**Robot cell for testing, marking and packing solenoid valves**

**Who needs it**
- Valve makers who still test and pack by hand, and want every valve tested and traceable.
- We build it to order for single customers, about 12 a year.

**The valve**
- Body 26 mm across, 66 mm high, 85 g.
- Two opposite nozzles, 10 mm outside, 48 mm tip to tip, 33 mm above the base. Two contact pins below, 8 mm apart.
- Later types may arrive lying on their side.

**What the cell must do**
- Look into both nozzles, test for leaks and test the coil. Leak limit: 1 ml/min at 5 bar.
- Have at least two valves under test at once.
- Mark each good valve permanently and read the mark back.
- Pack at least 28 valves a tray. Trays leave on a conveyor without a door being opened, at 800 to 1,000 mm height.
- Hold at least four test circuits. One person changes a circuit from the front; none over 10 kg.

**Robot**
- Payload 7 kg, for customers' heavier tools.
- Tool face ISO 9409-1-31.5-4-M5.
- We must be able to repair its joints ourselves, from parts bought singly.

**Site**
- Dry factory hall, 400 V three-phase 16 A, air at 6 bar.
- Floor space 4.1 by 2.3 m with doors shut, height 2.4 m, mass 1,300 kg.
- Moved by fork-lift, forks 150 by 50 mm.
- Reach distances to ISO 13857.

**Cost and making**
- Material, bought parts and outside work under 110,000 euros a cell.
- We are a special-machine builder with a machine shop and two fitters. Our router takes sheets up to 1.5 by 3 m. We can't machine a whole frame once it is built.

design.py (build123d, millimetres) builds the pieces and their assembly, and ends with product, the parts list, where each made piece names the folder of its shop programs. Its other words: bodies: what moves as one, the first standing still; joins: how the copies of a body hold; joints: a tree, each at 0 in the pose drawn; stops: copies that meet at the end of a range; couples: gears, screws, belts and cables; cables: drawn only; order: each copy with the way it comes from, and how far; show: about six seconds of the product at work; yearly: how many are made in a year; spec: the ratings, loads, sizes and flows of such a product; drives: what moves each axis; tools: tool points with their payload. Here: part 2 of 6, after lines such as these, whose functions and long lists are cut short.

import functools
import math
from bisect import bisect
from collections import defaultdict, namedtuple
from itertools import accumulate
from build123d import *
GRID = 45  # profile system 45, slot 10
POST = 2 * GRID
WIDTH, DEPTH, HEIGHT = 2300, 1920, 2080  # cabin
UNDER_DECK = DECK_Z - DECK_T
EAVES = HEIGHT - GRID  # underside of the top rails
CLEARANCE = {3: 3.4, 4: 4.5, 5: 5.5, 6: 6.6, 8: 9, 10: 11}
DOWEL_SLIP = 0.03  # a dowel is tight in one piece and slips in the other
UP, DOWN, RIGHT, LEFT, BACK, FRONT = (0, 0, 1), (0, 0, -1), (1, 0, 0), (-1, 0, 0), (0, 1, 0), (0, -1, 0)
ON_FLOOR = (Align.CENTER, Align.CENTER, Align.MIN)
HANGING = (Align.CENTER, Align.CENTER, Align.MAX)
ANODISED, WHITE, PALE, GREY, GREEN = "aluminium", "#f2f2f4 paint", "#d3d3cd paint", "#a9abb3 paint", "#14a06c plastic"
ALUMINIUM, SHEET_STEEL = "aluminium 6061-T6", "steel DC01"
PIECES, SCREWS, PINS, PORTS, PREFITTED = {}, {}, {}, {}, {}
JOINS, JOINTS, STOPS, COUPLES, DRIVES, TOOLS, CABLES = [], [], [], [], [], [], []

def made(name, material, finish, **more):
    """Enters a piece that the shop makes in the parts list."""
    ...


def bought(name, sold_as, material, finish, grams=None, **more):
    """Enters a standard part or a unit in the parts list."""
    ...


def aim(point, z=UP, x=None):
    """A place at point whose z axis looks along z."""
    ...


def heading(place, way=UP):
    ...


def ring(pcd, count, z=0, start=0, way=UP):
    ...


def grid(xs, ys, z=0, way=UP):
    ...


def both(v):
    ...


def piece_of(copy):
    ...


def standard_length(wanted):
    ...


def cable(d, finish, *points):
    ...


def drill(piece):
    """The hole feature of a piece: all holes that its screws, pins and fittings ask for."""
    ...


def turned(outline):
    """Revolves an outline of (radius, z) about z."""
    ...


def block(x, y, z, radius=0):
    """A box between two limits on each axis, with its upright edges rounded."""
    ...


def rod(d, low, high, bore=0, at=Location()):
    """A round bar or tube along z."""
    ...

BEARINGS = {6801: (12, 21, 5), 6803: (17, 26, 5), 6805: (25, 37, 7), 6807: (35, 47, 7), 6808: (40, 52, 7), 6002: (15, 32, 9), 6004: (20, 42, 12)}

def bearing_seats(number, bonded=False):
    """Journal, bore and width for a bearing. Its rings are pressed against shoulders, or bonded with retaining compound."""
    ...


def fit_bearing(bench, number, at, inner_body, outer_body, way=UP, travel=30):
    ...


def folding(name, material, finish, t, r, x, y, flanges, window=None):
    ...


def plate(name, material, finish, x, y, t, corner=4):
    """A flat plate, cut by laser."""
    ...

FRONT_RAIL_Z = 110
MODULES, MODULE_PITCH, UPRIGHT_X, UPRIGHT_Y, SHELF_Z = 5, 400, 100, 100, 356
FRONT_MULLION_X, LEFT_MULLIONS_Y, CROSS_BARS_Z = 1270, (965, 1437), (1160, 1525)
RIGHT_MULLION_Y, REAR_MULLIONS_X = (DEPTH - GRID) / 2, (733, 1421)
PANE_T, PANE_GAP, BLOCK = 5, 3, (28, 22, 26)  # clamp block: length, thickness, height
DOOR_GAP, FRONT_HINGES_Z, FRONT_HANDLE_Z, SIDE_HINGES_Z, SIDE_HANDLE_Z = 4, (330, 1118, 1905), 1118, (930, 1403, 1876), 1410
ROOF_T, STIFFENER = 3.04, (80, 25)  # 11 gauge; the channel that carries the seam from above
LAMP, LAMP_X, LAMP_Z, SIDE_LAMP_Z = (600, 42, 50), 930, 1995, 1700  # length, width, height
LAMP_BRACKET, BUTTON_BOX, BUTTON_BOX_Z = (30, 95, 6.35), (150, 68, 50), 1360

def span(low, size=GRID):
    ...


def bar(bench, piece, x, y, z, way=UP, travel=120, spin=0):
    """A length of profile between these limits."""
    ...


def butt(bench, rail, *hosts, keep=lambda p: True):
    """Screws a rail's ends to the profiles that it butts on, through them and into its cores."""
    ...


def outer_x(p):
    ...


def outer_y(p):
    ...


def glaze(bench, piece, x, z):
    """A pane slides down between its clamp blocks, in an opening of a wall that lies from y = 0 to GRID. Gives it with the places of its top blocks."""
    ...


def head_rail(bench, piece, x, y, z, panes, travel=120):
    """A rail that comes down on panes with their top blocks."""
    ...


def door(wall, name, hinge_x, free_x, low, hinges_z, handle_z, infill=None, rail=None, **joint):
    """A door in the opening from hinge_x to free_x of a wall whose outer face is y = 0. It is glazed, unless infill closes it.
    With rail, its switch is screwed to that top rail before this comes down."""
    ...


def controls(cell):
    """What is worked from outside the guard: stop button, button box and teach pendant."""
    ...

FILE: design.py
def walls(cell, posts, rails):
    """Mullions, panes, top rails, test modules, doors and roof. Each wall is seen from outside, its outer face on y = 0."""
    left, right, rear = cell.on(Rot(0, 0, -90)), cell.on(Pos(WIDTH, 0, 0) * Rot(0, 0, 90)), cell.on(Pos(0, DEPTH, 0) * Rot(0, 0, 180))
    upper, top = (UNDER_DECK, EAVES), (EAVES, HEIGHT)
    mullions = {
        "Front": [bar(cell, "Front mullion", span(FRONT_MULLION_X), (0, POST), (FRONT_RAIL_Z + POST, EAVES), FRONT)],
        "left": [bar(cell, "Conveyor mullion", (0, GRID), span(y), upper, UP, 400, spin) for y, spin in zip(LEFT_MULLIONS_Y, (0, 180))],
        "right": [bar(cell, "Mullion", span(WIDTH - GRID), span(RIGHT_MULLION_Y), upper, RIGHT)],
        "rear": [bar(cell, "Mullion", span(x), span(DEPTH - GRID), upper, BACK) for x in REAR_MULLIONS_X],
    }
    for wall, uprights in mullions.items():
        for mullion in uprights:
            butt(cell, mullion, rails[wall], keep=outer_y if wall == "Front" else lambda p: True)
    opening = (LEFT_MULLIONS_Y[0] + GRID, LEFT_MULLIONS_Y[1])
    panes = {"Front": [], "left": []}
    for name, z, head in zip(("Lower", "Upper"), CROSS_BARS_Z, (CROSS_BARS_Z[1], EAVES)):
        butt(cell, head_rail(cell, "Cross bar", (0, GRID), opening, span(z), panes["left"], HEIGHT - z + GRID), *mullions["left"])
        panes["left"] = [glaze(left, f"{name} conveyor pane", [-y for y in opening], (z + GRID, head))]
    lintel = aim((0, sum(opening) / 2, CROSS_BARS_Z[0] + GRID / 2), LEFT)
    cell.on_slots("Lintel strip", lintel * Pos(0, LINTEL_DROP, 0), 5, grid(both(LINTEL[0] / 2 - 40), [-LINTEL_DROP]), PANE_T, head="button")
    panes["left"].append(glaze(left, "Left pane", (-LEFT_MULLIONS_Y[1] - GRID, POST - DEPTH), upper))
    panes["right"] = [glaze(right, "Right pane", y, upper) for y in ((POST, RIGHT_MULLION_Y), (RIGHT_MULLION_Y + GRID, DEPTH - POST))]
    panes["rear"] = [glaze(rear, "Rear pane", [-u for u in x], upper) for x in ((POST, REAR_MULLIONS_X[0]), (REAR_MULLIONS_X[0] + GRID, REAR_MULLIONS_X[1]))]
    across, along = (POST, WIDTH - POST), (POST, DEPTH - POST)
    for wall, x, y, ends, keep in (
        ("Front", across, (0, POST), (("Front", "left"), ("Front", "right")), outer_y),
        ("rear", across, (DEPTH - POST, DEPTH), (("Rear", "left"), ("Rear", "right")), outer_y),
        ("left", (0, POST), along, (("Front", "left"), ("Rear", "left")), outer_x),
        ("right", (WIDTH - POST, WIDTH), along, (("Front", "right"), ("Rear", "right")), outer_x),
    ):
        butt(cell, head_rail(cell, f"{wall.capitalize()} top rail", x, y, top, panes[wall]), *[posts[end] for end in ends], keep=keep)
    butt(cell, "Marker column-1", "Right top rail-1", keep=lambda p: p[0] > WIDTH - POST)
    butt(cell, "Cabinet side rail-1", "Rear top rail-1", keep=lambda p: p[2] > EAVES)
    for wall, uprights in mullions.items():
        for mullion in uprights:
            butt(cell, mullion, f"{wall.capitalize()} top rail-1")
    lamp_spots = grid(both(LAMP[0] / 2 + 12), [0])
    upright = aim((FRONT_MULLION_X + GRID / 2, POST, SIDE_LAMP_Z), BACK, UP)
    cell.slot_nuts(5, spots := [upright * spot for spot in lamp_spots])
    cell.slot_screws(5, spots, cell.put("LED bar", upright, BACK, 200), 4, travel=200)
    drop, at = (EAVES + GRID / 2 - LAMP_Z) / 2, aim((LAMP_X, POST + LAMP_BRACKET[2], LAMP_Z), BACK)
    brackets = [cell.on_slots("Lamp bracket", at * spot * Pos(0, -drop, -LAMP_BRACKET[2]), 5, [Pos(0, -drop, 0)], LAMP_BRACKET[2], head="button") for spot in lamp_spots]
    lamp = cell.put("LED bar", at, BACK, 60)
    for spot, bracket in zip(lamp_spots, brackets):
        cell.screws(5, [at * spot * Pos(0, 0, 4)], [(lamp, 4)], bracket, thick=LAMP_BRACKET[2])
    wall_units(cell)
    for k in range(MODULES):
        module(cell, k)
    door(cell, "Left front door", POST, FRONT_MULLION_X, FRONT_RAIL_Z + POST, FRONT_HINGES_Z, FRONT_HANDLE_Z)
    door(cell, "Right front door", WIDTH - POST, FRONT_MULLION_X + GRID, FRONT_RAIL_Z + POST, FRONT_HINGES_Z, FRONT_HANDLE_Z)
    door(left, "Side door", -LEFT_MULLIONS_Y[0], -POST, UNDER_DECK, SIDE_HINGES_Z, SIDE_HANDLE_Z)
    door(rear, "Cabinet door", POST - WIDTH, -REAR_MULLIONS_X[1] - GRID, UNDER_DECK, SIDE_HINGES_Z, SIDE_HANDLE_Z, cabinet_door_sheet, "Rear top rail-1", after={"cabinet lock": 90})
    cabinet_lock(cell.on(body="cabinet door"))
    controls(cell)
    for half in (Pos(WIDTH / 4, DEPTH / 2, HEIGHT), Pos(3 * WIDTH / 4, DEPTH / 2, HEIGHT) * Rot(0, 0, 180)):
        spots = grid((-400, WIDTH / 4 - 40), both(DEPTH / 2 - GRID / 2)) + [aim((GRID / 2 - WIDTH / 4, y, 0), UP, BACK) for y in both(350)]
        cell.on_slots("Roof sheet", half, 6, spots, ROOF_T, head="button")
    seam = cell.on(Pos(WIDTH / 2, DEPTH / 2, HEIGHT + ROOF_T))
    stiffener = seam.put("Roof stiffener")
    for k, x in enumerate(both(STIFFENER[0] / 4)):
        seam.screws(3, grid([x], range(-700, 701, 350), ROOF_T), [(stiffener, ROOF_T)], f"Roof sheet-{k + 1}", head="button", thick=ROOF_T)


# ================================================================ arm
ARM_X, ARM_Y, ARM_FACING = 930, 920, -90  # the base looks at the front doors
RISER, RISER_T = 300, 25
BASE_H, SHOULDER_H, UPPER_ARM, ELBOW_OFFSET, SEAM, FOREARM, WRIST = 180, 195, 430, 50, 290, 465, 100
POSE = {"J1": 67, "J2": -28, "J3": 128, "J5": -10}
RANGES = {"J1": (-240, 240), "J2": (-120, 120), "J3": (0, 162), "J4": (-200, 200), "J5": (-120, 120), "J6": (-360, 360)}
AXES = {"J1": (1, 250, 240), "J2": (-1, 300, 240), "J3": (-1, 130, 300), "J4": (1, 43, 375), "J5": (1, 37, 360), "J6": (1, 23, 600)}  # sense, peak N m, degrees a second
PAYLOAD = 7
WALL, DRAFT = 6, 1.5  # of the castings
HALF = 60  # shoulder and elbow, from the arm's middle plane to their faces
LINK_GAP = 2  # between a link's skirt and the link that carries it

Reducer = namedtuple("Reducer", "od flange pcd count screw body depth out_z in_z bore shaft out_d out_pcd out_screw in_d in_pcd in_screw dowel ratio rated grams")
REDUCERS = {  # strain wave units: z = 0 is the flange's seat, the output looks up. rated: no more than the motor gives at 75%, nor than the unit's average torque
    32: Reducer(147, 11, 132, 12, 5, 115, 32.5, 25, -39.5, 36, 44, 97, 72, 5, 54, 45, 4, 4, 120, 216, (3060, 900, 400)),
    25: Reducer(115, 9, 102, 12, 4, 90, 27.5, 21, -33.5, 29, 35, 76, 57, 4, 42, 35.5, 3, 3, 100, 105, (1428, 420, 200)),
    17: Reducer(84, 7, 74, 12, 3, 64, 28.5, 20, -35.5, 19, 24, 54, 40, 3, 32, 25.5, 3, 3, 80, 22, (680, 200, 120)),
    14: Reducer(74, 7, 64, 8, 3, 54, 26, 19, -32.5, 14, 18, 45, 32, 3, 27, 20.5, 3, 3, 80, 11, (483, 142, 74)),
    170: Reducer(84, 7, 74, 12, 3, 64, 6, 20, -12, 19, 24, 54, 40, 3, 32, 25.5, 3, 3, 100, 24, (420, 200, 70)),  # size 17, flat
}
Motor = namedtuple("Motor", "od stack overhang gap_d bore rim torque rpm grams")  # torque: lasting, in a shut housing
MOTORS = {
    32: Motor(100, 23, 6, 76, 62, 2.5, 2.4, 5000, (184, 467, 276)),
    25: Motor(85, 20, 5.5, 63, 51, 2.2, 1.4, 5000, (126, 323, 185)),
    17: Motor(60, 15, 4.5, 43, 33, 1.8, 0.5, 5000, (57, 126, 81)),
    14: Motor(50, 11, 4, 35, 26, 1.6, 0.25, 8000, (33, 70, 45)),
}
Cartridge = namedtuple("Cartridge", "pilot flange waist bearing shaft_bore floor back brake_torque end_room")  # end_room: from the stack to the cup's floor
CARTRIDGES = {
    32: Cartridge(123, 5, 108, 6807, 29, 12, "Large", 5, 8),
    25: Cartridge(95, 4, 92, 6805, 20, 10, "Large", 3, 8),
    17: Cartridge(68, 4, 66, 6803, 14, 8, "Small", 0.8, 8),
    14: Cartridge(58, 4, 56, 6801, 8, 7, "Small", 0.4, 5),
}
Liner = namedtuple("Liner", "od bore collar stub lip insert")  # lip: the radius of its thin end's mouth; insert: the seat of a clamp insert in its stub
LINERS = {32: Liner(26, 22, 54, 32, 1.5, 0), 25: Liner(18, 15.5, 44, 25, 1, 0), 17: Liner(12.6, 11, 32, 20, 0.6, 14)}
COLLAR_T, COLLAR_NIP, MOUTH_R = 2, 0.03, 3.5  # the link's screws clamp a liner's collar square on the output
WRIST_LINES = {"harness": 4, "bus": 3, "air": 4}  # all that passes J4; the harness is the loose cores of J5 and J6 in one braid
INSERT_L, INSERT_OVER, INSERT_PCD, INSERT_LEAD_IN = 6, 0.6, 5.4, 0.5  # its seat closes the oversize insert on the lines
Back = namedtuple("Back", "brake_d brake_t pcd screw board_d board_hole ring_d")
BACKS = {"Large": Back(88, 20, 72, 4, 88, 38, 56), "Small": Back(52, 16, 42, 3, 54, 19, 32)}  # brake, board and magnet ring
PILOT_DEPTH, SKIRT_PLAY, FIT, WIDE_FIT, AIR_GAP, STANDOFF_H, BOARD_T, FLAT_DEPTH = 3, 7, 0.04, 0.1, 0.6, 5, 1.6, 0.6
FLAT_PLAY = 0.08  # a side, between a brake disc and its shaft's flats
RING_T, RING_HUB, SET_SCREW_L = 8, 4.5, 5  # an encoder ring's hub: length on the shaft, and wall
MAGNET_T, MAGNET_AHEAD = 5, 1  # its magnet, on a sleeve of 0.5, stands ahead of the hub towards the board
MOTOR_SOCKET, SOCKET_FLAT, SOCKET_EARS, SOCKET_EAR_T = (10, 10, 7.4), 4, 8.5, 0.8  # it lies within the cup's waist, and so passes the link's bore
MARK_D, MARK_DEPTH, EARTH_SCREW_R = 2, 1.5, 23  # mastering marks, and the earth screw in a hub
Levels = namedtuple("Levels", "stack hub bearing rear brake board ring end")


def levels(size):
    """Heights in a cartridge, from the stator's top down to the shaft's end."""
    r, m, c = REDUCERS[size], MOTORS[size], CARTRIDGES[size]
    steps = (2, m.stack, c.end_room, BEARINGS[c.bearing][2] + 2.5, BACKS[c.back].brake_t, STANDOFF_H, BOARD_T + 3.4, RING_T)
    return Levels(*[r.in_z - drop for drop in accumulate(steps)])


def output_height(size):
    """From the face that carries a cartridge to its output."""
    return CARTRIDGES[size].flange + REDUCERS[size].out_z


def reducer_name(size):
    return "Flat reducer" if size == 170 else f"Reducer {size}"


for _size, _r in REDUCERS.items():
    _sold_as = f"strain wave reducer, {'flat unit size 17' if _size == 170 else f'hollow-shaft unit size {_size}'} with crossed roller bearing and output pilot, {_r.ratio} to 1"
    for _part, _finish, _grams in zip(("housing", "output", "input shaft"), ("grey steel", "bright steel", "bright steel"), _r.grams):
        bought(f"{reducer_name(_size)} {_part}", _sold_as, "alloy steel", _finish, _grams)
    bought(f"{reducer_name(_size)} seal", _sold_as, "rubber NBR", "black rubber", 6)
for _size, _m in MOTORS.items():
    _c = CARTRIDGES[_size]
    _sold_as = f"frameless AC servo motor {_m.od} x {_m.stack}, 325 V winding, {_m.torque} N m, {_m.rpm} rpm"
    for _part, _material, _finish, _grams in zip(("Stator", "Windings", "Rotor"), ("laminated silicon steel", "copper, potted", "steel ring with neodymium magnets"), ("steel", "copper", "nickel"), _m.grams):
        bought(f"{_part} {_size}", _sold_as, _material, _finish, _grams)
    _sold_as = f"hollow-shaft holding brake, spring-applied, 24 V, {_c.brake_torque} N m, bore {BEARINGS[_c.bearing][0]}"
    bought(f"Brake {_size} body", _sold_as, "mild steel", "zinc steel", 520 if _c.back == "Large" else 150)
    bought(f"Brake {_size} disc", _sold_as, "steel hub with linings", "black linings", 55 if _c.back == "Large" else 14)
    bought(f"Encoder ring {_size}", f"magnet ring for an angle sensor, sintered NdFeB N45SH, diametrically poled, on a non-magnetic hub with a stop lip, bore {BEARINGS[_c.bearing][0]}", "stainless steel with neodymium magnet", "nickel", 90 if _c.back == "Large" else 36)
    made(f"Motor cup {_size}", ALUMINIUM, "black anodised aluminium")
    made(f"Rotor shaft {_size}", "steel C45", "blackened steel")
for _size in LINERS:
    made(f"Cable liner {_size}", ALUMINIUM, ANODISED)


def reducer_housing(size):
    r = REDUCERS[size]
    body, top, seat = (r.body - FIT) / 2, r.out_z - PILOT_DEPTH - 1, r.out_d / 2 + 0.45
    with BuildPart() as case:
        add(turned([(r.shaft / 2 + 0.45, -r.depth), (body - 0.8, -r.depth), (body, 0.8 - r.depth), (body, 0), (r.od / 2, 0), (r.od / 2, r.flange), (body, r.flange), (body, top - 0.8), (body - 0.8, top),
                    (seat + 2, top), (seat + 2, top - 4), (seat, top - 4), (seat, 2), (r.shaft / 2 + 0.45, 2)]))
        drill(f"{reducer_name(size)} housing")
    return case.part


def reducer_seal(size):
    r = REDUCERS[size]
    top, lip, seat = r.out_z - PILOT_DEPTH - 1, r.out_d / 2 - 0.4, r.out_d / 2 + 2.45  # the lip presses on the output
    return turned([(seat - 1, top - 4), (seat, top - 4), (seat, top), (lip + 1, top), (lip, top - 1.5), (lip, top - 2), (seat - 1, top - 1)])


def reducer_output(size):
    r = REDUCERS[size]
    inner, outer = r.shaft / 2 + 0.45, (r.out_d - FIT) / 2
    with BuildPart() as disc:
        add(turned([(inner, 2.3), (outer, 2.3), (outer, r.out_z - 0.5), (outer - 0.5, r.out_z), (inner, r.out_z)]))
        drill(f"{reducer_name(size)} output")
    return disc.part


def reducer_input_shaft(size):
    r = REDUCERS[size]
    collar = (r.in_d - FIT) / 2
    with BuildPart() as shaft:
        add(turned([(r.bore / 2, r.in_z), (collar - 0.4, r.in_z), (collar, r.in_z + 0.4), (collar, -r.depth - 0.4), (r.shaft / 2, -r.depth - 0.4), (r.shaft / 2, r.out_z - 1), (r.bore / 2, r.out_z - 1)]))
        drill(f"{reducer_name(size)} input shaft")
    return shaft.part


def make_flat_reducer_housing():
    return reducer_housing(170)


def make_flat_reducer_seal():
    return reducer_seal(170)


def make_flat_reducer_output():
    return reducer_output(170)


def make_flat_reducer_input_shaft():
    return reducer_input_shaft(170)


def stator(size):
    m, z = MOTORS[size], levels(size)
    return rod(m.od - 0.05, z.hub, z.stack, m.od - 2 * m.rim - 2)


def windings(size):
    m, z = MOTORS[size], levels(size)
    inner, outer = m.gap_d / 2, m.od / 2 - m.rim - 1
    return turned([(inner, z.hub), (inner + 1.5, z.hub - m.overhang), (outer - 1, z.hub - m.overhang), (outer, z.hub), (outer, z.stack), (outer - 1, z.stack + m.overhang), (inner + 1.5, z.stack + m.overhang), (inner, z.stack)])


def rotor(size):
    m, z = MOTORS[size], levels(size)
    return rod(m.gap_d - 2 * AIR_GAP, z.hub, z.stack, m.bore)


def cup_outline(size):
    """The motor cup's section: outside from the rear face up, then inside from the mouth down."""
    r, m, c, z = REDUCERS[size], MOTORS[size], CARTRIDGES[size], levels(size)
    _, bore, width = bearing_seats(c.bearing, bonded=True)
    pilot, seat, step = (c.pilot - (FIT if c.pilot < 100 else WIDE_FIT)) / 2, bore / 2, -r.depth - 6
    outside = [(c.waist / 2 - 0.5, z.rear), (c.waist / 2, z.rear + 0.5), (c.waist / 2, step - (pilot - c.waist / 2)), (pilot, step), (pilot, -c.flange), (r.od / 2, -c.flange), (r.od / 2, 0)]
    inside = [(r.body / 2 + 0.5, 0), (r.body / 2, -0.5), (r.body / 2, -r.depth - 1), (m.od / 2 + 0.5, -r.depth - 1), (m.od / 2, -r.depth - 1.5), (m.od / 2, z.hub), (m.od / 2 - m.rim, z.hub), (m.od / 2 - m.rim, z.bearing),
              (seat + 0.3, z.bearing), (seat, z.bearing - 0.3), (seat, z.bearing - width), (seat - 1.5, z.bearing - width), (seat - 1.5, z.rear)]
    return outside, inside


def socket_seat(size):
    """The flat that carries the motor's socket, and the inner end of the slot that leads to the windings."""
    flat = CARTRIDGES[size].waist / 2 - SOCKET_FLAT
    return flat, flat + SOCKET_FLAT - 0.5 - MOTOR_SOCKET[0]


def motor_cup(size):
    (outside, inside), (flat, end), z, width = cup_outline(size), socket_seat(size), levels(size), MOTOR_SOCKET[1] + 0.2
    with BuildPart() as cup:
        add(turned(outside + inside))
        add(block((flat, 2 * flat), both(flat), (z.rear, z.bearing)), mode=Mode.SUBTRACT)
        with BuildSketch(Plane.XY.offset(z.rear)), Locations((flat + end, 0)):
            SlotCenterToCenter(2 * flat, width)
        extrude(amount=z.bearing - z.rear + 0.3, mode=Mode.SUBTRACT)
        drill(f"Motor cup {size}")
    return cup.part


SOCKET_NAME = "motor socket, keyed and latching, 6 poles, 400 V 8 A, earth contact on its steel flange"


def motor_socket(piece, mouth):
    """z = 0 lies on the cup's flat, x runs along the cup's axis."""
    (deep, wide, high), front = MOTOR_SOCKET, SOCKET_FLAT - 0.5
    with BuildPart() as socket:
        add(block(both(high / 2), both(wide / 2), (front - deep, front)))
        add(block(both(high / 2), both(SOCKET_EARS + 3.5), (0, SOCKET_EAR_T), 2))
        add(mouth, mode=Mode.SUBTRACT)
        drill(piece)
    return socket.part


@bought("Motor socket", f"straight {SOCKET_NAME}", "PA6", "black plastic", 3)
def make_motor_socket():
    return motor_socket("Motor socket", block(both(2.8), both(4.1), (-2.5, SOCKET_FLAT)))


@bought("Angled motor socket", f"angled {SOCKET_NAME}", "PA6", "black plastic", 3)
def make_angled_motor_socket():
    return motor_socket("Angled motor socket", block((-MOTOR_SOCKET[2], 2), both(4.1), (-2.3, 2.7)))


def shaft_outline(size):
    """The rotor shaft's section: outside from its thin end up, then inside from the collar down."""
    r, m, c, z = REDUCERS[size], MOTORS[size], CARTRIDGES[size], levels(size)
    tube, hub, top = bearing_seats(c.bearing, bonded=True)[0] / 2, (m.bore - 0.03) / 2, r.in_z + PILOT_DEPTH
    outside = [(tube - 0.3, z.end), (tube, z.end + 0.3), (tube, z.bearing), (tube + 1, z.bearing), (tube + 1, z.hub), (hub - 0.3, z.hub), (hub, z.hub + 0.3), (hub, z.stack), (m.bore / 2 + 2, z.stack), (m.bore / 2 + 2, top)]
    inside = [(r.in_d / 2 + 0.3, top), (r.in_d / 2, top - 0.3), (r.in_d / 2, r.in_z), (c.shaft_bore / 2, r.in_z), (c.shaft_bore / 2, z.end)]
    return outside, inside


def flats(size, low, high, play=0):
    """What two flats take off the shaft's end."""
    tube = bearing_seats(CARTRIDGES[size].bearing, bonded=True)[0] / 2
    return [block(both(tube), sorted((side * (tube - FLAT_DEPTH + play), side * (tube + 1))), (low, high)) for side in both(1)]


def rotor_shaft(size):
    outside, inside = shaft_outline(size)
    z = levels(size)
    with BuildPart() as shaft:
        add(turned(outside + inside))
        add(flats(size, z.end, z.rear - 3), mode=Mode.SUBTRACT)  # they drive the brake disc
        drill(f"Rotor shaft {size}")
    return shaft.part


def brake_body(size):
    c, z = CARTRIDGES[size], levels(size)
    b, hub = BACKS[c.back], BEARINGS[c.bearing][0] / 2 + 3.5
    disc = b.pcd / 2 - 4
    with BuildPart() as case:  # counter plate, armature and coil in one case
        add(turned([(hub, z.rear), (b.brake_d / 2, z.rear), (b.brake_d / 2, z.brake + 0.6), (b.brake_d / 2 - 0.6, z.brake), (hub, z.brake), (hub, z.rear - 6.2), (disc, z.rear - 6.2), (disc, z.rear - 2.8), (hub, z.rear - 2.8)]))
        drill(f"Brake {size} body")
    return case.part


def brake_disc(size):
    c, z = CARTRIDGES[size], levels(size)
    tube = bearing_seats(c.bearing, bonded=True)[0]
    with BuildPart() as disc:
        add(rod(BACKS[c.back].pcd - 9, z.rear - 6, z.rear - 3, tube + FIT))
        add(rod(tube + 6, z.rear - 13, z.rear - 3, tube + FIT))
        for flat in flats(size, z.rear - 13, z.rear - 3, FLAT_PLAY):
            add(flat & rod(tube + 1, z.end, 0))
    return disc.part


def encoder_ring(size):
    c, z = CARTRIDGES[size], levels(size)
    bore, magnet, lip = BEARINGS[c.bearing][0] / 2, BACKS[c.back].ring_d / 2, c.shaft_bore / 2  # the lip meets the shaft's end, and sets the gap to the board
    face = z.ring + MAGNET_AHEAD
    with BuildPart() as code:
        add(turned([(bore, face), (magnet, face), (magnet, face - MAGNET_T), (bore + RING_HUB, face - MAGNET_T), (bore + RING_HUB, z.end - 1), (lip, z.end - 1), (lip, z.end), (bore, z.end)]))
        drill(f"Encoder ring {size}")
    return code.part


def encoder_board(back):
    b = BACKS[back]
    with BuildPart() as board:
        add(rod(b.board_d, 0, BOARD_T, b.board_hole))
        drill(f"{back} encoder board")
    return board.part


@made("Large encoder board", "FR4", "green")
def make_large_encoder_board():
    return encoder_board("Large")


@made("Small encoder board", "FR4", "green")
def make_small_encoder_board():
    return encoder_board("Small")


@bought("Standoff", "hexagon spacer M3 x 5, male and female, brass", "brass", "brass", 1,
        threads=[{"male": True, "d": 3, "pitch": 0.5, "from": [0, 0, 0], "to": [0, 0, -5]}])
def make_standoff():
    with BuildPart() as spacer:
        with BuildSketch():
            RegularPolygon(2.75, 6, major_radius=False)
        extrude(amount=STANDOFF_H)
        Cylinder(1.5, 5, align=HANGING)
        drill("Standoff")
    return spacer.part


def fit_board(bench, piece, at, spots, into, thick=None):
    """A board on standoffs; z = 0 of at is the face that carries them."""
    posts = bench.put_all("Standoff", [at * spot for spot in spots], heading(at), 15)
    board = bench.put(piece, at * Pos(0, 0, STANDOFF_H), heading(at), 30)
    for post, spot in zip(posts, spots):
        bench.thread(into, at * spot, 3, 6, thick)
        bench.hole(post, "tap", at * spot * Pos(0, 0, STANDOFF_H), 3, 4.2)
    bench.screws(3, [at * spot * Pos(0, 0, STANDOFF_H + BOARD_T) for spot in spots], [(board, BOARD_T)], length=5)
    return board


def liner_outline(size):
    """A liner's outside, from its thin end up."""
    tube, seat, low = LINERS[size], REDUCERS[size].out_z, levels(size).end - 3
    stub, top, back = (tube.stub - FIT) / 2, seat + CARTRIDGES[size].floor, seat + COLLAR_T + COLLAR_NIP
    return [(tube.od / 2, low), (tube.od / 2, seat), (tube.collar / 2, seat), (tube.collar / 2, back), (stub, back), (stub, top - 0.5), (stub - 0.5, top)]


def insert_seat(size):
    """The seat in a liner's stub, from its mouth down to its shoulder."""
    r, top = LINERS[size].insert / 2, liner_outline(size)[-1][1]
    return [(r + INSERT_LEAD_IN, top), (r, top - INSERT_LEAD_IN), (r, top - INSERT_L)]


def cable_liner(size):
    tube, outside = LINERS[size], liner_outline(size)
    section = outside + (insert_seat(size) if tube.insert else [])
    ends = {section[-1][1]: tube.lip if tube.insert else MOUTH_R, outside[0][1]: tube.lip}
    with BuildPart() as liner:
        with BuildSketch(Plane.XZ) as side:
            Polygon(*section, *[(tube.bore / 2, z) for z in ends], align=None)
            for z, radius in ends.items():
                fillet(side.vertices().sort_by_distance((tube.bore / 2, z, 0))[0], radius)
        revolve(axis=Axis.Z)
    return liner.part


def insert_lanes():
    return dict(zip(WRIST_LINES, ring(INSERT_PCD, len(WRIST_LINES), start=180)))


@bought("Clamp insert", "multi-hole clamping insert of a cable gland, slit, for a 14 mm seat, two holes of 4 mm and one of 3 mm, NBR", "rubber NBR", "black rubber", 1)
def make_clamp_insert():
    with BuildPart() as insert:
        Cylinder((LINERS[17].insert + INSERT_OVER) / 2, INSERT_L, align=ON_FLOOR)
        chamfer(insert.edges().group_by(Axis.Z)[0], INSERT_LEAD_IN)
        add([rod(WRIST_LINES[line], 0, INSERT_L, at=lane) for line, lane in insert_lanes().items()], mode=Mode.SUBTRACT)
    return insert.part


def place_reducer(bench, size, axis, link, turn):
    """A strain wave unit, whose output belongs to link and is turned with it."""
    name = reducer_name(size)
    return [bench.place(f"{name} housing"), bench.place(f"{name} output", Rot(0, 0, turn), link), bench.place(f"{name} input shaft", body=f"{axis} rotor"), bench.place(f"{name} seal")]


def drive(bench, axis, link, size, unit, motor):
    r, (low, high), pose, (sense, peak, speed) = REDUCERS[size], RANGES[axis], POSE.get(axis, 0), AXES[axis]
    carrier, moved = (link, bench.body) if axis == "J3" else (bench.body, link)  # J3's motor rides in the elbow that it moves
    bench.joint(axis, "hinge", moved, axis=(0, 0, sense), on=carrier, range=[low - pose, high - pose])
    bench.joint(f"{axis} rotor", "hinge", f"{axis} rotor", axis=(0, 0, sense))
    COUPLES.append({"follows": f"{axis} rotor", "drive": axis, "ratio": -r.ratio, "between": [unit[2], unit[1]], "unit": True})
    DRIVES.append({"joint": axis, "by": motor, "rated": r.rated, "peak": peak, "speed": speed, "brake": True})


def cartridge(bench, face, size, axis, host, link, turn, lead=0):
    """Builds a joint cartridge and screws it to the face of host. Gives the bench at its seat, turned with link, and its output."""
    r, m, c, z = REDUCERS[size], MOTORS[size], CARTRIDGES[size], levels(size)
    b, seat, spinning = BACKS[c.back], bench.on(face * Pos(0, 0, c.flange)), f"{axis} rotor"
    gear = seat.aside()
    unit = gear.step(place_reducer(gear, size, axis, link, turn))
    turning = gear.on(body=spinning)
    shaft = turning.put(f"Rotor shaft {size}", way=DOWN, travel=20)
    turning.screws(r.in_screw, ring(r.in_pcd, 6, z.hub, 0, DOWN), [(shaft, r.in_z - z.hub)], unit[2], length=standard_length(r.in_z - z.hub + 1.2 * r.in_screw))
    magnets = turning.put(f"Rotor {size}", way=DOWN, travel=70)
    # the rotor bearing's outer ring slides in the cup, so that the reducer comes out with its shaft
    inner, _ = fit_bearing(gear, c.bearing, Pos(0, 0, z.bearing - BEARINGS[c.bearing][2]), spinning, bench.body, DOWN, 60)
    group = seat.aside(Rot(0, 0, lead))  # the motor's socket and the board's plugs face their cables
    cup = group.put(f"Motor cup {size}")
    stack, _ = group.step([group.place(f"Stator {size}"), group.place(f"Windings {size}")], UP, 80)
    flat, angled = aim((socket_seat(size)[0], 0, (z.rear + z.bearing) / 2), RIGHT, UP), size == 17  # J4 is plugged in from behind, before it enters the elbow
    group.on_face("Angled motor socket" if angled else "Motor socket", flat, 3, grid([0], both(SOCKET_EARS)), SOCKET_EAR_T, cup, travel=15, head="button")
    PORTS[f"{axis} motor"] = group.on(flat).via((-1, 0, 0.2), RIGHT) if angled else group.on(flat).via((0, 0, 0), DOWN)
    for y, colour in ((-2, "#6b4423"), (0, "black"), (2, "grey")):  # the three phases, from the socket to the windings
        cable(1.5, f"{colour} rubber", *[group.via((m.od / 2 - m.rim - 3, y, level), UP) for level in (z.bearing - 2, z.hub - m.overhang)])
    group.fit(gear, f"{axis} gear", UP, 130)
    brake, disc = group.step([group.place(f"Brake {size} body"), group.place(f"Brake {size} disc", Rot(0, 0, -lead), spinning)], DOWN, 50)
    group.screws(b.screw, ring(b.pcd, 3, z.brake, 60, DOWN), [(brake, b.brake_t)], cup, sunk=b.screw + 2, thick=z.bearing - z.rear)
    fit_board(group, f"{c.back} encoder board", aim((0, 0, z.brake), DOWN), grid([0], both(b.pcd / 2)), brake)
    end = group.on(Rot(0, 0, -lead), spinning)
    code = end.put(f"Encoder ring {size}", way=DOWN, travel=20)
    set_screw(end, aim((0, bearing_seats(c.bearing, bonded=True)[0] / 2 - FLAT_DEPTH, z.end + 2.3), BACK), code)
    JOINS.extend([[magnets, shaft, "glue"], [stack, cup, "glue"], [inner, shaft, "glue"]])
    seat.fit(group, f"{axis} cartridge", UP, 130)
    seat.screws(r.screw, ring(r.pcd, r.count, r.flange, 180 / r.count), [(unit[0], r.flange), (cup, c.flange)], host, travel=120)
    drive(seat, axis, link, size, unit, [stack, magnets])
    clock(seat := seat.on(Rot(0, 0, turn), link), size, unit[1])
    if size in LINERS:
        liner = seat.put(f"Cable liner {size}", travel=150)
        if LINERS[size].insert:
            shoulder = seat.on(Pos(0, 0, insert_seat(size)[-1][1]))
            JOINS.append([shoulder.put("Clamp insert", travel=20), liner, "press"])
            PORTS[f"{axis} insert"] = {line: [shoulder.on(lane).via((0, 0, level), UP) for level in (0, INSERT_L)] for line, lane in insert_lanes().items()}
    return seat, unit[1]


def set_screw(bench, flat, hub):
    """A set screw through a hub, whose tip bears on a shaft's flat."""
    head = flat * Pos(0, 0, SET_SCREW_L)
    bench.hole(hub, "tap through", head * Pos(0, 0, 0.2), 3, SET_SCREW_L + 0.2)
    bench.put("Set screw", head, heading(flat), 10)


def clock(seat, size, output):
    """The dowel in a unit's output."""
    r = REDUCERS[size]
    seat.pins(r.dowel, 10, ring(r.out_pcd, 1, r.out_z), output, 7)


def hang(seat, size, link, output, floor=None, **screw):
    """Screws a link to a unit's output."""
    r, thick = REDUCERS[size], floor or CARTRIDGES[size].floor
    seat.hole(link, "ream", ring(r.out_pcd, 1, r.out_z, way=DOWN)[0], r.dowel + DOWEL_SLIP, 3.2)
    seat.screws(r.out_screw, ring(r.out_pcd, r.count, r.out_z + thick, 180 / r.count), [(link, thick)], output, **{"travel": 270, **screw})


def earth_screw(seat, size, link, turn):
    """A screw of its own for a link's earth wire, in the floor of its hub."""
    hub, low, top = seat.on(Rot(0, 0, turn)), REDUCERS[size].out_z + COLLAR_T, REDUCERS[size].out_z + CARTRIDGES[size].floor
    hub.hole(link, "tap through", aim((EARTH_SCREW_R, 0, low), DOWN), 4, top - low)
    hub.screws(4, [Pos(EARTH_SCREW_R, 0, top)], [], length=8, travel=270)
    PORTS[f"{piece_of(link)} earth"] = hub.via((EARTH_SCREW_R, 0, top + 4), DOWN)


def mark(bench, link, point, way):
    """A drilled dot. Those on both sides of a joint's seam line up at its zero."""
    bench.hole(link, "blind", aim(point, way) * Pos(0, 0, 1.5), MARK_D, MARK_DEPTH + 1.5)


# ---------------------------------------------------------------- sculpted bodies
def section(x, y0, y1, z0, z1, n, slope):
    """The outline across X at x. n: 2 an ellipse, 3 full, 6 nearly square. Both halves lean in from the parting by slope."""
    y, half, mid, edges = (y0 + y1) / 2, (y1 - y0) / 2, (z0 + z1) / 2, []
    for high in (z1 - mid, z0 - mid):
        lean = min(slope * abs(high), 0.6 * half)
        turns = [k * math.pi / 120 for k in range(121)]
        rise = [abs(math.sin(t)) ** (2 / n) if 0 < k < 120 else 0 for k, t in enumerate(turns)]
        fine = [(x, y + (half - lean * r) * math.copysign(abs(math.cos(t)) ** (2 / n), math.cos(t)), mid + high * r) for t, r in zip(turns, rise)]
        run = [0, *accumulate(math.dist(a, b) for a, b in zip(fine, fine[1:]))]
        spots = [(bisect(run, s := run[-1] * k / 12) - 1, s) for k in range(1, 12)]
        points = [Vector(fine[0]), *(Vector(fine[i]) + (Vector(fine[i + 1]) - Vector(fine[i])) * ((s - run[i]) / (run[i + 1] - run[i])) for i, s in spots), Vector(fine[-1])]
        ways = [Vector(0, -lean, way * high).normalized() * (run[-1] / 12) for way in (1, -1)]
        edges.append(Edge.make_spline(points, ways, parameters=list(range(13)), scale=False))
    return Wire(edges)


def even(rows, count=16):
    """Rows at even steps, on curves that pass through the given ones and never overshoot them."""
    steps = [math.hypot(b[0] - a[0], max(abs(v - u) for u, v in zip(a[1:5], b[1:5]))) for a, b in zip(rows, rows[1:])]
    rates = [[(v - u) / h for u, v in zip(a, b)] for a, b, h in zip(rows, rows[1:], steps)]
    slopes = [rates[0], *([2 * p * q / (p + q) if p * q > 0 else 0 for p, q in zip(a, b)] for a, b in zip(rates, rates[1:])), rates[-1]]
    out = []
    for i in range(count):
        s, k = i * sum(steps) / (count - 1), 0
        while k < len(steps) - 1 and s > steps[k]:
            s, k = s - steps[k], k + 1
        t, h = s / steps[k], steps[k]
        out.append([(1 + 2 * t) * (1 - t) ** 2 * a + t * (1 - t) ** 2 * h * p + t * t * (3 - 2 * t) * b + t * t * (t - 1) * h * q for a, b, p, q in zip(rows[k], rows[k + 1], slopes[k], slopes[k + 1])])
    return out

def lofted(rows, wall=0, between=None, at=Plane.XY):
    """A smooth solid along X through rows (x, y0, y1, z0, z1, n); with wall, the room inside it between two x."""
    rows = even(rows)
    if wall:
        near = [(rows[max(k - 1, 0)], rows[min(k + 1, len(rows) - 1)]) for k in range(len(rows))]
        rows = [[r[0], *(r[i] + wall * math.hypot(1, (b[i] - a[i]) / (b[0] - a[0])) * (1 if i % 2 else -1) for i in range(1, 5)), r[5]] for r, (a, b) in zip(rows, near)]
    if between:
        fine = even(rows, 200)
        ends = [[x, *min(fine, key=lambda r: abs(r[0] - x))[1:]] for x in between]
        rows = even([ends[0], *[r for r in rows if between[0] + 5 < r[0] < between[1] - 5], ends[1]])
    return Solid.make_loft([at * section(*r, math.tan(math.radians(2 * DRAFT))) for r in rows])


def drum(radius, low, high, parting, edge=(5, 5)):
    """A joint's barrel, drafted both ways from the parting."""
    slope = math.tan(math.radians(DRAFT))
    with BuildPart() as barrel:
        with BuildSketch(Plane.XZ) as side:
            Polygon((0, low), (radius, low), (radius + slope * max(parting - low, high - parting), parting), (radius, high), (0, high), align=None)
            for z, r in zip((low, high), edge):
                fillet([v for v in side.vertices() if v.X > 1 and abs(v.Y - z) < 0.01], r)
        revolve(axis=Axis.Z)
    return barrel.part


def drafted(x, y, radius, low, high, angle=DRAFT):
    with BuildPart() as solid:
        with BuildSketch(Plane.XY.offset(low)):
            RectangleRounded(x, y, radius)
        extrude(amount=high - low, taper=angle)
    return solid.part


Seat = namedtuple("Seat", "at d depth")  # a machined bore, from at down its -z


def recess(size, at):
    """Where a link takes a unit's flange, its output and the cable liner; at is the face that carries the unit."""
    r, mouth, top = REDUCERS[size], at * Pos(0, 0, LINK_GAP) * Rot(180, 0, 0), output_height(size) - LINK_GAP
    return [Seat(mouth, r.od + SKIRT_PLAY, top - PILOT_DEPTH), Seat(mouth, r.out_d, top), Seat(mouth, LINERS[size].collar + 1, top + COLLAR_T), Seat(mouth, LINERS[size].stub, top + CARTRIDGES[size].floor + 1)]


def casting(piece, skin, room, seats):
    with BuildPart() as link:
        add(skin)
        add(room, mode=Mode.SUBTRACT)
        for seat in seats:
            add(rod(seat.d, -seat.depth, 1, at=seat.at), mode=Mode.SUBTRACT)
        drill(piece)
    return link.part


CAST = "aluminium A356"
# base: z up from the riser, x forward
FOOT, FOOT_T, FOOT_BOLTS, FOOT_DOWELS, TOWER_R, TOP_T = 230, 20, 190, (60, 100), 88, 18
PORT_X, PORT_BOX, PORT_Z, PORT_WINDOW, PORT_PLATE = -145, (124, 135), 70, (76, 70), (104, 98, 3.04)
ARM_EARTH = (-122, 38)  # the screw for its earth wire
BASE_SEATS = [Seat(Pos(0, 0, BASE_H), CARTRIDGES[32].pilot, TOP_T + 1)]


@functools.cache
def base_skin():
    with BuildPart() as skin:
        add(drafted(FOOT, FOOT, 24, 0, FOOT_T, 3))
        with BuildSketch(Plane.XZ) as side:
            Polygon((0, 5), (TOWER_R + 18, 5), (TOWER_R + 17, FOOT_T + 2), (TOWER_R + 5, 62), (TOWER_R, BASE_H), (0, BASE_H), align=None)
            fillet(side.vertices().sort_by_distance((TOWER_R + 5, 62, 0))[0], 120)
        revolve(axis=Axis.Z)
        add(Pos(PORT_X / 2 - 2.5, 0, 0) * drafted(5 - PORT_X, PORT_BOX[0], 12, 0, PORT_BOX[1]))
    return skin.part


@functools.cache
def base_room():
    with BuildPart() as room:
        add(turned([(0, -5), (TOWER_R + 9, -5), (TOWER_R + 7, FOOT_T + 4), (TOWER_R - 2, 62), (TOWER_R - 8, BASE_H - TOP_T - 8), (TOWER_R - 16, BASE_H - TOP_T), (0, BASE_H - TOP_T)]))
        add(Pos(PORT_X / 2 + 3, 0, 0) * drafted(-PORT_X - 6, PORT_BOX[0] - 16, 8, -5, PORT_BOX[1] - 8, 2))
    return room.part


def port_window():
    return aim((PORT_X, 0, PORT_Z), LEFT) * block(both(PORT_WINDOW[0] / 2), both(PORT_WINDOW[1] / 2), (-20, 10), 10)


@made("Arm base", CAST, WHITE)
def make_arm_base():
    port_face = block((PORT_X - 20, PORT_X), both(FOOT), (-1, BASE_H))
    return casting("Arm base", base_skin(), [base_room(), port_face, port_window()], BASE_SEATS)


@made("Arm riser", ALUMINIUM, "black anodised aluminium")
def make_arm_riser():
    with BuildPart() as plate:
        add(block(both(RISER / 2), both(RISER / 2), (0, RISER_T), 12))
        drill("Arm riser")
    return plate.part


plate("Connector plate", "aluminium 5052-H32", WHITE, *PORT_PLATE)
SOCKETS = {"Power socket": (28, 36, 28), "Signal socket": (16, 25, 18.5)}  # barrel, flange, screws apart


def socket(bench, piece, at, into, thick):
    d, _, pitch = SOCKETS[piece]
    bench.hole(into, "clear", at, d + 0.5, thick)
    bench.on_face(piece, at, 3, [Pos(k * pitch / 2, k * pitch / 2, 0) for k in both(1)], 3, into, head="button", thick=thick, length=6)


def panel_socket(piece):
    d, flange, _ = SOCKETS[piece]
    with BuildPart() as socket:
        add(block(both(flange / 2), both(flange / 2), (0, 3), 3))
        add(rod(d, -14, 22))
        add(rod(d - 4, 8, 22), mode=Mode.SUBTRACT)
        add(block(both(1), (d / 2 - 3, d / 2 - 1), (8, 20)))  # the key
        drill(piece)
    return socket.part


@bought("Power socket", "circular panel socket with square flange, keyed, 37 poles, 400 V 13 A", "zinc", "nickel", 70)
def make_power_socket():
    return panel_socket("Power socket")


@bought("Signal socket", "circular panel socket with square flange, keyed, 8 poles, 60 V 3 A", "zinc", "nickel", 25)
def make_signal_socket():
    return panel_socket("Signal socket")


BATTERY, BATTERY_AT = (36, 16, 22), (-13, 26)  # on the inside of the connector plate


@bought("Encoder battery", "back-up battery for encoders, lithium primary 3 V 1 Ah, with fuse, in a case with lead and keyed plug", "ABS", "black plastic", 22)
def make_encoder_battery():
    x, y, z = BATTERY
    with BuildPart() as case:
        add(block(both(x / 2), both(y / 2), (0, z), 3))
        drill("Encoder battery")
    return case.part


# shoulder: z up from the base's top, x forward
SHOULDER_R, SHOULDER_OPENING, ACCESS_D, ACCESS_BOSS, ACCESS_Z = 84, 140, 84, 104, SHOULDER_H + 87
SHOULDER_ROWS = [(LINK_GAP, -88, 88, -87, 87, 2), (34, -88, 88, -87, 87, 2), (60, -82, 82, -75, 75, 2.1), (88, -73, 73, -59, 59, 2.5), (125, -70, 70, -54, 54, 3), (180, -70, 70, -53, 53, 3)]
UPRIGHT = Plane((0, 0, 0), x_dir=UP, z_dir=FRONT)
J2_AXIS = Pos(0, 0, SHOULDER_H) * Rot(90, 0, 0)
SHOULDER_SEATS = [*recess(32, Location()), Seat(J2_AXIS * Pos(0, 0, HALF), CARTRIDGES[32].pilot, 19)]


@functools.cache
def shoulder_skin():
    with BuildPart() as skin:
        add(lofted(SHOULDER_ROWS, at=UPRIGHT))
        add(J2_AXIS * drum(SHOULDER_R, -HALF, HALF, 0, (3, 6)))
        add(rod(ACCESS_BOSS, SHOULDER_H, ACCESS_Z))
    return skin.part


@functools.cache
def shoulder_room():
    with BuildPart() as room:
        add(lofted(SHOULDER_ROWS, WALL + 1, (output_height(32) + CARTRIDGES[32].floor, 135), UPRIGHT))
        add(J2_AXIS * drum(SHOULDER_R - 8, 11 - HALF, HALF - 17, 0))
        add(J2_AXIS * rod(SHOULDER_OPENING, -HALF - 5, 0))
        add(rod(ACCESS_D, SHOULDER_H, ACCESS_Z + 5))
    return room.part


@made("Shoulder", CAST, WHITE)
def make_shoulder():
    return casting("Shoulder", shoulder_skin(), shoulder_room(), SHOULDER_SEATS)


# upper arm: x from J2 to J3, z along both axes toward the viewer
ARM_PARTING, HUBS = 100, ((0, 32, 87, 138, 136), (UPPER_ARM, 25, 71, 132, 104))  # x, joint size, radius, outer face, opening
UPPER_ARM_ROWS = [(15, -79, 79, 67, 133, 3.2), (90, -69, 71, 67, 133, 3.2), (170, -50, 56, 68, 132, 3.2), (250, -40, 57, 69, 131, 3.2), (312, -28, 64, 70, 130, 3.2), (368, -52, 65, 71, 129, 3.2), (420, -63, 63, 72, 128, 3.2)]
UPPER_ARM_SEATS = [seat for x, size, *_ in HUBS for seat in recess(size, Pos(x, 0, HALF))]


def floor_top(size):
    return HALF + output_height(size) + CARTRIDGES[size].floor


@functools.cache
def upper_arm_skin():
    with BuildPart() as skin:
        add(lofted(UPPER_ARM_ROWS))
        for x, _, radius, top, _ in HUBS:
            add(Pos(x, 0, 0) * drum(radius, HALF + LINK_GAP, top, ARM_PARTING, (3, 3)))
    return skin.part


@functools.cache
def upper_arm_room():
    with BuildPart() as room:
        add(lofted(UPPER_ARM_ROWS, WALL, (45, UPPER_ARM - 35)))
        for x, size, radius, top, opening in HUBS:
            add(Pos(x, 0, 0) * rod(2 * radius - 5, 0, floor_top(size) + 1), mode=Mode.SUBTRACT)
            add(Pos(x, 0, 0) * drum(radius - 8, floor_top(size), top - 10, top - 18, (4, 4)))
            add(Pos(x, 0, 0) * rod(opening, top - 12, top + 5))
    return room.part


@made("Upper arm", CAST, WHITE)
def make_upper_arm():
    return casting("Upper arm", upper_arm_skin(), upper_arm_room(), UPPER_ARM_SEATS)


# elbow: x along the forearm, y up, z along J3
ELBOW_R, ELBOW_OPENING, ELBOW_NOSE_T = 70, 112, 14
ELBOW_ROWS = [(-58, -14, 30, -18, 18, 2.2), (-52, -30, 72, -38, 38, 2.5), (-28, -48, 103, -51, 51, 2.9), (15, -58, 114, -55, 55, 3), (75, -54, 115, -57, 57, 2.9), (135, -35, 114, -58, 58, 2.6), (210, -18, 112, -59, 59, 2.2), (SEAM, -11, 111, -60, 60, 2)]
J4_FACE = aim((SEAM, ELBOW_OFFSET, 0), RIGHT, UP)
ELBOW_SEATS = [Seat(Pos(0, 0, HALF), CARTRIDGES[25].pilot, 15), Seat(J4_FACE, CARTRIDGES[17].pilot, ELBOW_NOSE_T + 1)]


@functools.cache
def elbow_skin():
    with BuildPart() as skin:
        add(lofted(ELBOW_ROWS))
        add(drum(ELBOW_R, -HALF, HALF, 0, (3, 4)))
    return skin.part


@functools.cache
def elbow_room():
    with BuildPart() as room:
        add(lofted(ELBOW_ROWS, WALL, (-30, SEAM - ELBOW_NOSE_T)))
        add(rod(2 * ELBOW_R - 4, HALF - 14, HALF), mode=Mode.SUBTRACT)
        add(rod(2 * ELBOW_R - 4, -HALF, 11 - HALF), mode=Mode.SUBTRACT)
        add(drum(ELBOW_R - 7, 12 - HALF, HALF - 15, 0))
        add(rod(ELBOW_OPENING, -HALF - 5, 0))
    return room.part


@made("Elbow", CAST, WHITE)
def make_elbow():
    return casting("Elbow", elbow_skin(), elbow_room(), [ELBOW_SEATS[0]._replace(depth=HALF), ELBOW_SEATS[1]])


# The lines to the wrist are clamped over J3's motor, in line with J4, and twist along the whole elbow
HARNESS_BRACKET, HARNESS_T, HARNESS_Y, HARNESS_SCREWS = (77, 16, 14.5), 1.52, 48.5, (4, 59.5)  # leg, width, foot; sheet; the leg's underside; x and y on the cover's rim
SADDLE, SADDLE_EAR_T, SADDLE_SCREWS, SADDLE_BRIDGE = (27, 10, 5.5), 2.4, 20, 14
SADDLE_LANES = {"harness": -4, "bus": 0, "air": 4}  # the saddle is drawn shut, with its lining squeezed by 0.3 on each line
folding("Wrist harness bracket", SHEET_STEEL, "zinc steel", HARNESS_T, 2, *HARNESS_BRACKET[:2], {"-x": HARNESS_BRACKET[2]})


@bought("Saddle clamp", "low saddle clamp for three lines of 3 to 4 mm, polyamide with rubber lining", "PA6", "black plastic", 2)
def make_saddle_clamp():
    x, y, z = SADDLE
    with BuildPart() as saddle:
        add(block(both(x / 2), both(y / 2), (0, SADDLE_EAR_T), 2))
        add(block(both(SADDLE_BRIDGE / 2), both(y / 2), (0, z)))
        with BuildSketch(Plane.XZ):
            for line, d in WRIST_LINES.items():
                with Locations((SADDLE_LANES[line], 0)):
                    SlotOverall(2 * d, d, rotation=90)
        extrude(amount=y, both=True, mode=Mode.SUBTRACT)
        drill("Saddle clamp")
    return saddle.part


def harness_bracket(elbow, casing):
    """The lines are clamped to it outside; it then goes in past J3's brake, and its foot is screwed to the cover's rim."""
    foot, group = -HALF - HARNESS_T, elbow.aside()
    bracket = group.put_sheet("Wrist harness bracket", aim((0, HARNESS_Y, foot + HARNESS_BRACKET[0] / 2), BACK, UP))
    face = aim((0, HARNESS_Y + HARNESS_T, 0), BACK, UP)
    group.on_face("Saddle clamp", face, 3, grid(both(SADDLE_SCREWS / 2), [0]), SADDLE_EAR_T, bracket, travel=20, head="button", thick=HARNESS_T)
    elbow.fit(group, "harness bracket group", DOWN, HARNESS_BRACKET[0] + 10)
    elbow.screws(3, grid(both(HARNESS_SCREWS[0]), [HARNESS_SCREWS[1]], foot, DOWN), [(bracket, HARNESS_T)], casing, head="button", length=8)
    PORTS["elbow clamp"] = {line: [elbow.on(face).via((SADDLE_LANES[line], y, d / 2), BACK) for y in both(SADDLE[1] / 2)] for line, d in WRIST_LINES.items()}


# forearm: x from the seam to J5, z along J5
FORK_X, CHEEK, FORK_GAP, CROTCH_X, CROTCH_T, CROTCH_HOLE = FOREARM - SEAM, 51, 42, 100, 7, 50
CHEEK_CIRCLES = ((76, 44), (FORK_X, 52))  # x and radius of the cheeks' two ends
SERVO, SERVO_PCD, SERVO_FLANGE = (40, 110, 30, 8, 25), 46, 5  # the 40 mm servo frame (SGM7J-01, HG-KR13): width, length, pilot, shaft and its length
SERVO_WINDOWS = ((38, 93, 50, 14), (48, 93, 45, 5))  # in the bearing cheek, and through both: x, x, width, corner
SERVO_PLATE, SERVO_PLATE_SCREWS, SERVO_SLOT = (42, 70, 5, 10), (8, 30), 7.5  # the plate slides in its slots to tighten the belt
BELT_SPAN, TRUNNION_SEAT = 105, 54
SERVO_X = FORK_X - BELT_SPAN
FOREARM_ROWS = [(LINK_GAP, -61, 61, -60, 60, 2), (13, -61, 61, -59, 59, 2), (36, -60, 60, -49, 49, 2.5), (70, -58, 58, -46, 46, 3.2), (CROTCH_X + 6, -55, 55, -40, 40, 3.6)]
FOREARM_SEATS = [*recess(17, aim((0, 0, 0), RIGHT, UP)), Seat(Pos(FORK_X, 0, CHEEK), REDUCERS[170].body, 10), Seat(aim((FORK_X, 0, -CHEEK), DOWN), TRUNNION_SEAT, 10)]


def cheek_outline(inset=0):
    (x0, r0), (x1, r1) = [(x, r - inset) for x, r in CHEEK_CIRCLES]
    s = (r1 - r0) / (x1 - x0)
    c = math.sqrt(1 - s * s)
    with BuildSketch() as outline:
        with BuildLine():
            rear = ThreePointArc((x0 - r0 * s, r0 * c), (x0 - r0, 0), (x0 - r0 * s, -r0 * c))
            front = ThreePointArc((x1 - r1 * s, -r1 * c), (x1 + r1, 0), (x1 - r1 * s, r1 * c))
            Line(rear @ 1, front @ 0)
            Line(front @ 1, rear @ 0)
        make_face()
    return outline.sketch


def cheek_loft(levels_and_insets, ruled=False):
    return Solid.make_loft([Pos(0, 0, z) * cheek_outline(inset).wire() for z, inset in levels_and_insets], ruled)


@functools.cache
def forearm_skin():
    with BuildPart() as skin:
        add(lofted(FOREARM_ROWS))
        add(cheek_loft([(-CHEEK, 0), (0, -1.4), (CHEEK, 0)], ruled=True))
    return skin.part


@functools.cache
def forearm_room():
    floor = output_height(17) + CARTRIDGES[17].floor
    with BuildPart() as room:
        add(aim((0, 0, 0), RIGHT, UP) * block(both(38), both(47), (floor, CROTCH_X - CROTCH_T), 30))
        for (x0, x1, width, corner), top in zip(SERVO_WINDOWS, (0, CHEEK + 5)):
            add(block((x0, x1), both(width / 2), (-CHEEK - 5, top), corner))
        add(rod(CROTCH_HOLE, 80, CROTCH_X + 5, at=aim((0, 0, 0), RIGHT)))
        add(block((CROTCH_X, FORK_X + 70), both(75), both(FORK_GAP)))
    return room.part


@made("Forearm", CAST, WHITE)
def make_forearm():
    return casting("Forearm", forearm_skin(), forearm_room(), FOREARM_SEATS)


def servo_plate_spots(z=0):
    return grid(both(SERVO_PLATE_SCREWS[0]), both(SERVO_PLATE_SCREWS[1]), z)


@made("Servo plate", ALUMINIUM, ANODISED)
def make_servo_plate():
    x, y, thick, corner = SERVO_PLATE
    with BuildPart() as plate:
        with BuildSketch():
            RectangleRounded(x, y, corner)
            Circle((SERVO[2] + FIT) / 2, mode=Mode.SUBTRACT)
            with Locations(*servo_plate_spots()):
                SlotOverall(SERVO_SLOT, CLEARANCE[4], mode=Mode.SUBTRACT)
        extrude(amount=thick)
        drill("Servo plate")
    return plate.part


@bought("Blanking plug", "snap-in blanking plug for a 50 mm hole in a 7 mm wall, polyethylene", "LDPE", "white plastic", 5)
def make_blanking_plug():
    r = CROTCH_HOLE / 2
    with BuildPart() as plug:
        add(turned([(0, 1.6), (r + 2, 1.6), (r + 3, 0), (r - 0.1, 0), (r - 0.1, -CROTCH_T), (r + 0.4, -CROTCH_T - 0.1), (r - 0.4, -CROTCH_T - 1.8), (r - 1.2, -CROTCH_T - 1.8), (r - 1.2, 0), (0, 0)]))
        with PolarLocations(r, 8, 22.5):
            Box(6, 8, 12, align=HANGING, mode=Mode.SUBTRACT)
    return plug.part


# wrist: x toward the flange, z along J5
WRIST_R, WRIST_FLAT, WRIST_REAR, SCREW_ROOM, FLANGE_T = 52, 40, -31, 47, 17
J5_OUTPUT, J5_FLOOR = WRIST_FLAT - 2, 5
NOSE_X = WRIST - FLANGE_T - output_height(14)
NOSE_R = REDUCERS[14].od / 2
WRIST_NECK = math.sqrt(WRIST_R ** 2 - NOSE_R ** 2)


@made("Wrist", ALUMINIUM, WHITE)
def make_wrist():
    bore, (_, seat, width) = CARTRIDGES[14].pilot / 2, bearing_seats(6808)
    with BuildPart() as wrist:
        with BuildSketch():
            with BuildLine():
                ThreePointArc((-WRIST_R, 0), (0, WRIST_R), (WRIST_NECK, NOSE_R))
                Polyline((WRIST_NECK, NOSE_R), (NOSE_X, NOSE_R), (NOSE_X, bore + 0.5), (NOSE_X - 0.5, bore), (WRIST_REAR, bore), (WRIST_REAR, 0), (-WRIST_R, 0))
            make_face()
        revolve(axis=Axis.X)
        Box(4 * WRIST_R, 4 * WRIST_R, 2 * WRIST_FLAT, mode=Mode.INTERSECT)
        add(rod(REDUCERS[170].out_d, J5_OUTPUT, WRIST_R), mode=Mode.SUBTRACT)
        add(rod(SCREW_ROOM, -WRIST_R, J5_OUTPUT - J5_FLOOR), mode=Mode.SUBTRACT)
        add(rod(seat, -WRIST_R, width - WRIST_FLAT), mode=Mode.SUBTRACT)
        drill("Wrist")
    return wrist.part


TRUNNION_FLANGE, TRUNNION_PCD, TRUNNION_BORE, TRUNNION_MOUTH = (74, 5), 64, 32, 2


def trunnion_outline():
    """From the journal's end down to the flange; z = 0 seats on the cheek."""
    (journal, _, width), (d, thick), spigot = bearing_seats(6808, bonded=True), TRUNNION_FLANGE, (TRUNNION_SEAT - FIT) / 2
    shoulder = CHEEK - WRIST_FLAT
    return [(journal / 2 - 0.5, shoulder + width), (journal / 2, shoulder + width - 0.5), (journal / 2, shoulder), (journal / 2 + 1.5, shoulder), (journal / 2 + 1.5, 8), (spigot - 0.5, 8), (spigot, 7.5), (spigot, 0), (d / 2, 0), (d / 2, -thick)]


@made("Trunnion", ALUMINIUM, ANODISED)
def make_trunnion():
    outside = trunnion_outline()
    with BuildPart() as pin:
        with BuildSketch(Plane.XZ) as side:
            Polygon(*outside, (TRUNNION_BORE / 2, outside[-1][1]), (TRUNNION_BORE / 2, outside[0][1]), align=None)
            fillet(side.vertices().group_by(Axis.X)[0], TRUNNION_MOUTH)  # the cables slide over both mouths
        revolve(axis=Axis.Z)
        drill("Trunnion")
    return pin.part


TOOL_D, TOOL_RECESS, TOOL_PCD, TOOL_PIN = 40, (20, 6), 31.5, 5  # ISO 9409-1-31.5-4-M5
FLANGE_D, FLANGE_RIM, FLANGE_PCD, FLANGE_SPIGOT = 58, 4, 51, (24, 2)  # the hub takes the reducer's screws, the flange only the tool's
HUB_T = CARTRIDGES[14].floor
TOOL_T = FLANGE_T - HUB_T


@made("Flange hub", "aluminium 7075-T6", ANODISED)
def make_flange_hub():
    pilot, bore = REDUCERS[14].out_d / 2, FLANGE_SPIGOT[0] / 2
    with BuildPart() as hub:
        add(turned([(bore, 0), (pilot, 0), (pilot, 0.3 - PILOT_DEPTH), (pilot + 0.3, -PILOT_DEPTH), (FLANGE_D / 2, -PILOT_DEPTH), (FLANGE_D / 2, HUB_T), (bore, HUB_T)]))
        drill("Flange hub")
    return hub.part


@made("Tool flange", "stainless steel 303", "stainless steel")
def make_tool_flange():
    boss, (recess_d, deep), spigot, low = (TOOL_D - 0.02) / 2, TOOL_RECESS, (FLANGE_SPIGOT[0] - FIT) / 2, -FLANGE_SPIGOT[1]
    with BuildPart() as flange:
        add(turned([(0, low), (spigot - 0.5, low), (spigot, low + 0.5), (spigot, 0), (FLANGE_D / 2, 0), (FLANGE_D / 2, FLANGE_RIM), (boss, FLANGE_RIM), (boss, TOOL_T - 0.5), (boss - 0.5, TOOL_T),
                    (recess_d / 2, TOOL_T), (recess_d / 2, TOOL_T - deep), (0, TOOL_T - deep)]))
        drill("Tool flange")
    return flange.part


SERVO_NAME = "AC servo motor 100 W, 40 mm frame, 0.32 N m, 6000 rpm, with 24 V brake, multi-turn absolute encoder and keyed plugs"
BUS_TERMINAL, BUS_TERMINAL_AT = (24, 14, 10), (112, 22)  # on the bearing cheek, under its cover
BELT_Z, BELT_W, BELT_T, BELT_PITCH, PULLEY_TEETH = 67, 9, 1.2, 3, 40
PULLEY_R = PULLEY_TEETH * BELT_PITCH / math.pi / 2 - 0.38
LINE_CLAMP, LINE_CLAMP_AT = (10, 24, 9), (112, -19)  # takes the pull of the tool's air line and cable


@bought("Wrist servo", SERVO_NAME, "aluminium", "black paint", 670)
def make_wrist_servo():
    width, length, pilot, shaft, _ = SERVO
    with BuildPart() as case:
        add(block(both(width / 2), both(width / 2), (-length + 18, 0), 2))
        with Locations(*ring(SERVO_PCD + 4, 4, -SERVO_FLANGE, 45)):  # room for the screws behind its flange
            Cylinder(6, length, align=HANGING, mode=Mode.SUBTRACT)
        add(rod(width - 2, -length, -length + 18))  # encoder cap
        add(rod(pilot, 0, 2.5))
        add(rod(shaft + 0.1, -25, 3), mode=Mode.SUBTRACT)
        drill("Wrist servo")
    return case.part


@bought("Wrist servo shaft", SERVO_NAME, "steel", "bright steel", 24)
def make_wrist_servo_shaft():
    *_, d, length = SERVO
    with BuildPart() as shaft:
        add(rod(d, -24.9, length))
        add(block((d / 2 - 0.5, d), both(d), (6, length)), mode=Mode.SUBTRACT)
    return shaft.part


@bought("Bus terminal", "plug-in connector for the encoder bus, four keyed sockets with brass contacts and the bus's end resistor, 24 V", "PA6", "green plastic", 4)
def make_bus_terminal():
    x, y, z = BUS_TERMINAL
    with BuildPart() as terminal:
        add(block(both(x / 2), both(y / 2), (0, z), 1))
        with Locations((0, y / 2, z / 2)), GridLocations(5.5, 0, 4, 1):
            Box(4.5, 5, 5, mode=Mode.SUBTRACT)
        drill("Bus terminal")
    return terminal.part


def pulley():
    """z as on the forearm."""
    r = PULLEY_R
    with BuildPart() as wheel:
        with BuildSketch(Plane.XY.offset(BELT_Z - 0.3)):
            Circle(r)
            with PolarLocations(r - 0.3, PULLEY_TEETH):
                Circle(0.9, mode=Mode.SUBTRACT)
        extrude(amount=BELT_W + 0.6)
        add(rod(2 * r + 4, BELT_Z - 1.3, BELT_Z - 0.3))
        add(rod(2 * r + 4, BELT_Z + BELT_W + 0.3, BELT_Z + BELT_W + 1.3))
    return wheel.part


@bought("Motor pulley", "toothed pulley 3M, 40 teeth, flanged, bore 8, with set screw", "aluminium", "aluminium", 36)
def make_motor_pulley():
    with BuildPart() as wheel:
        add(pulley())
        add(rod(17, BELT_Z - 9, BELT_Z - 1.3))
        add(rod(SERVO[3] + 0.02, 0, 100), mode=Mode.SUBTRACT)
        drill("Motor pulley")
    return wheel.part
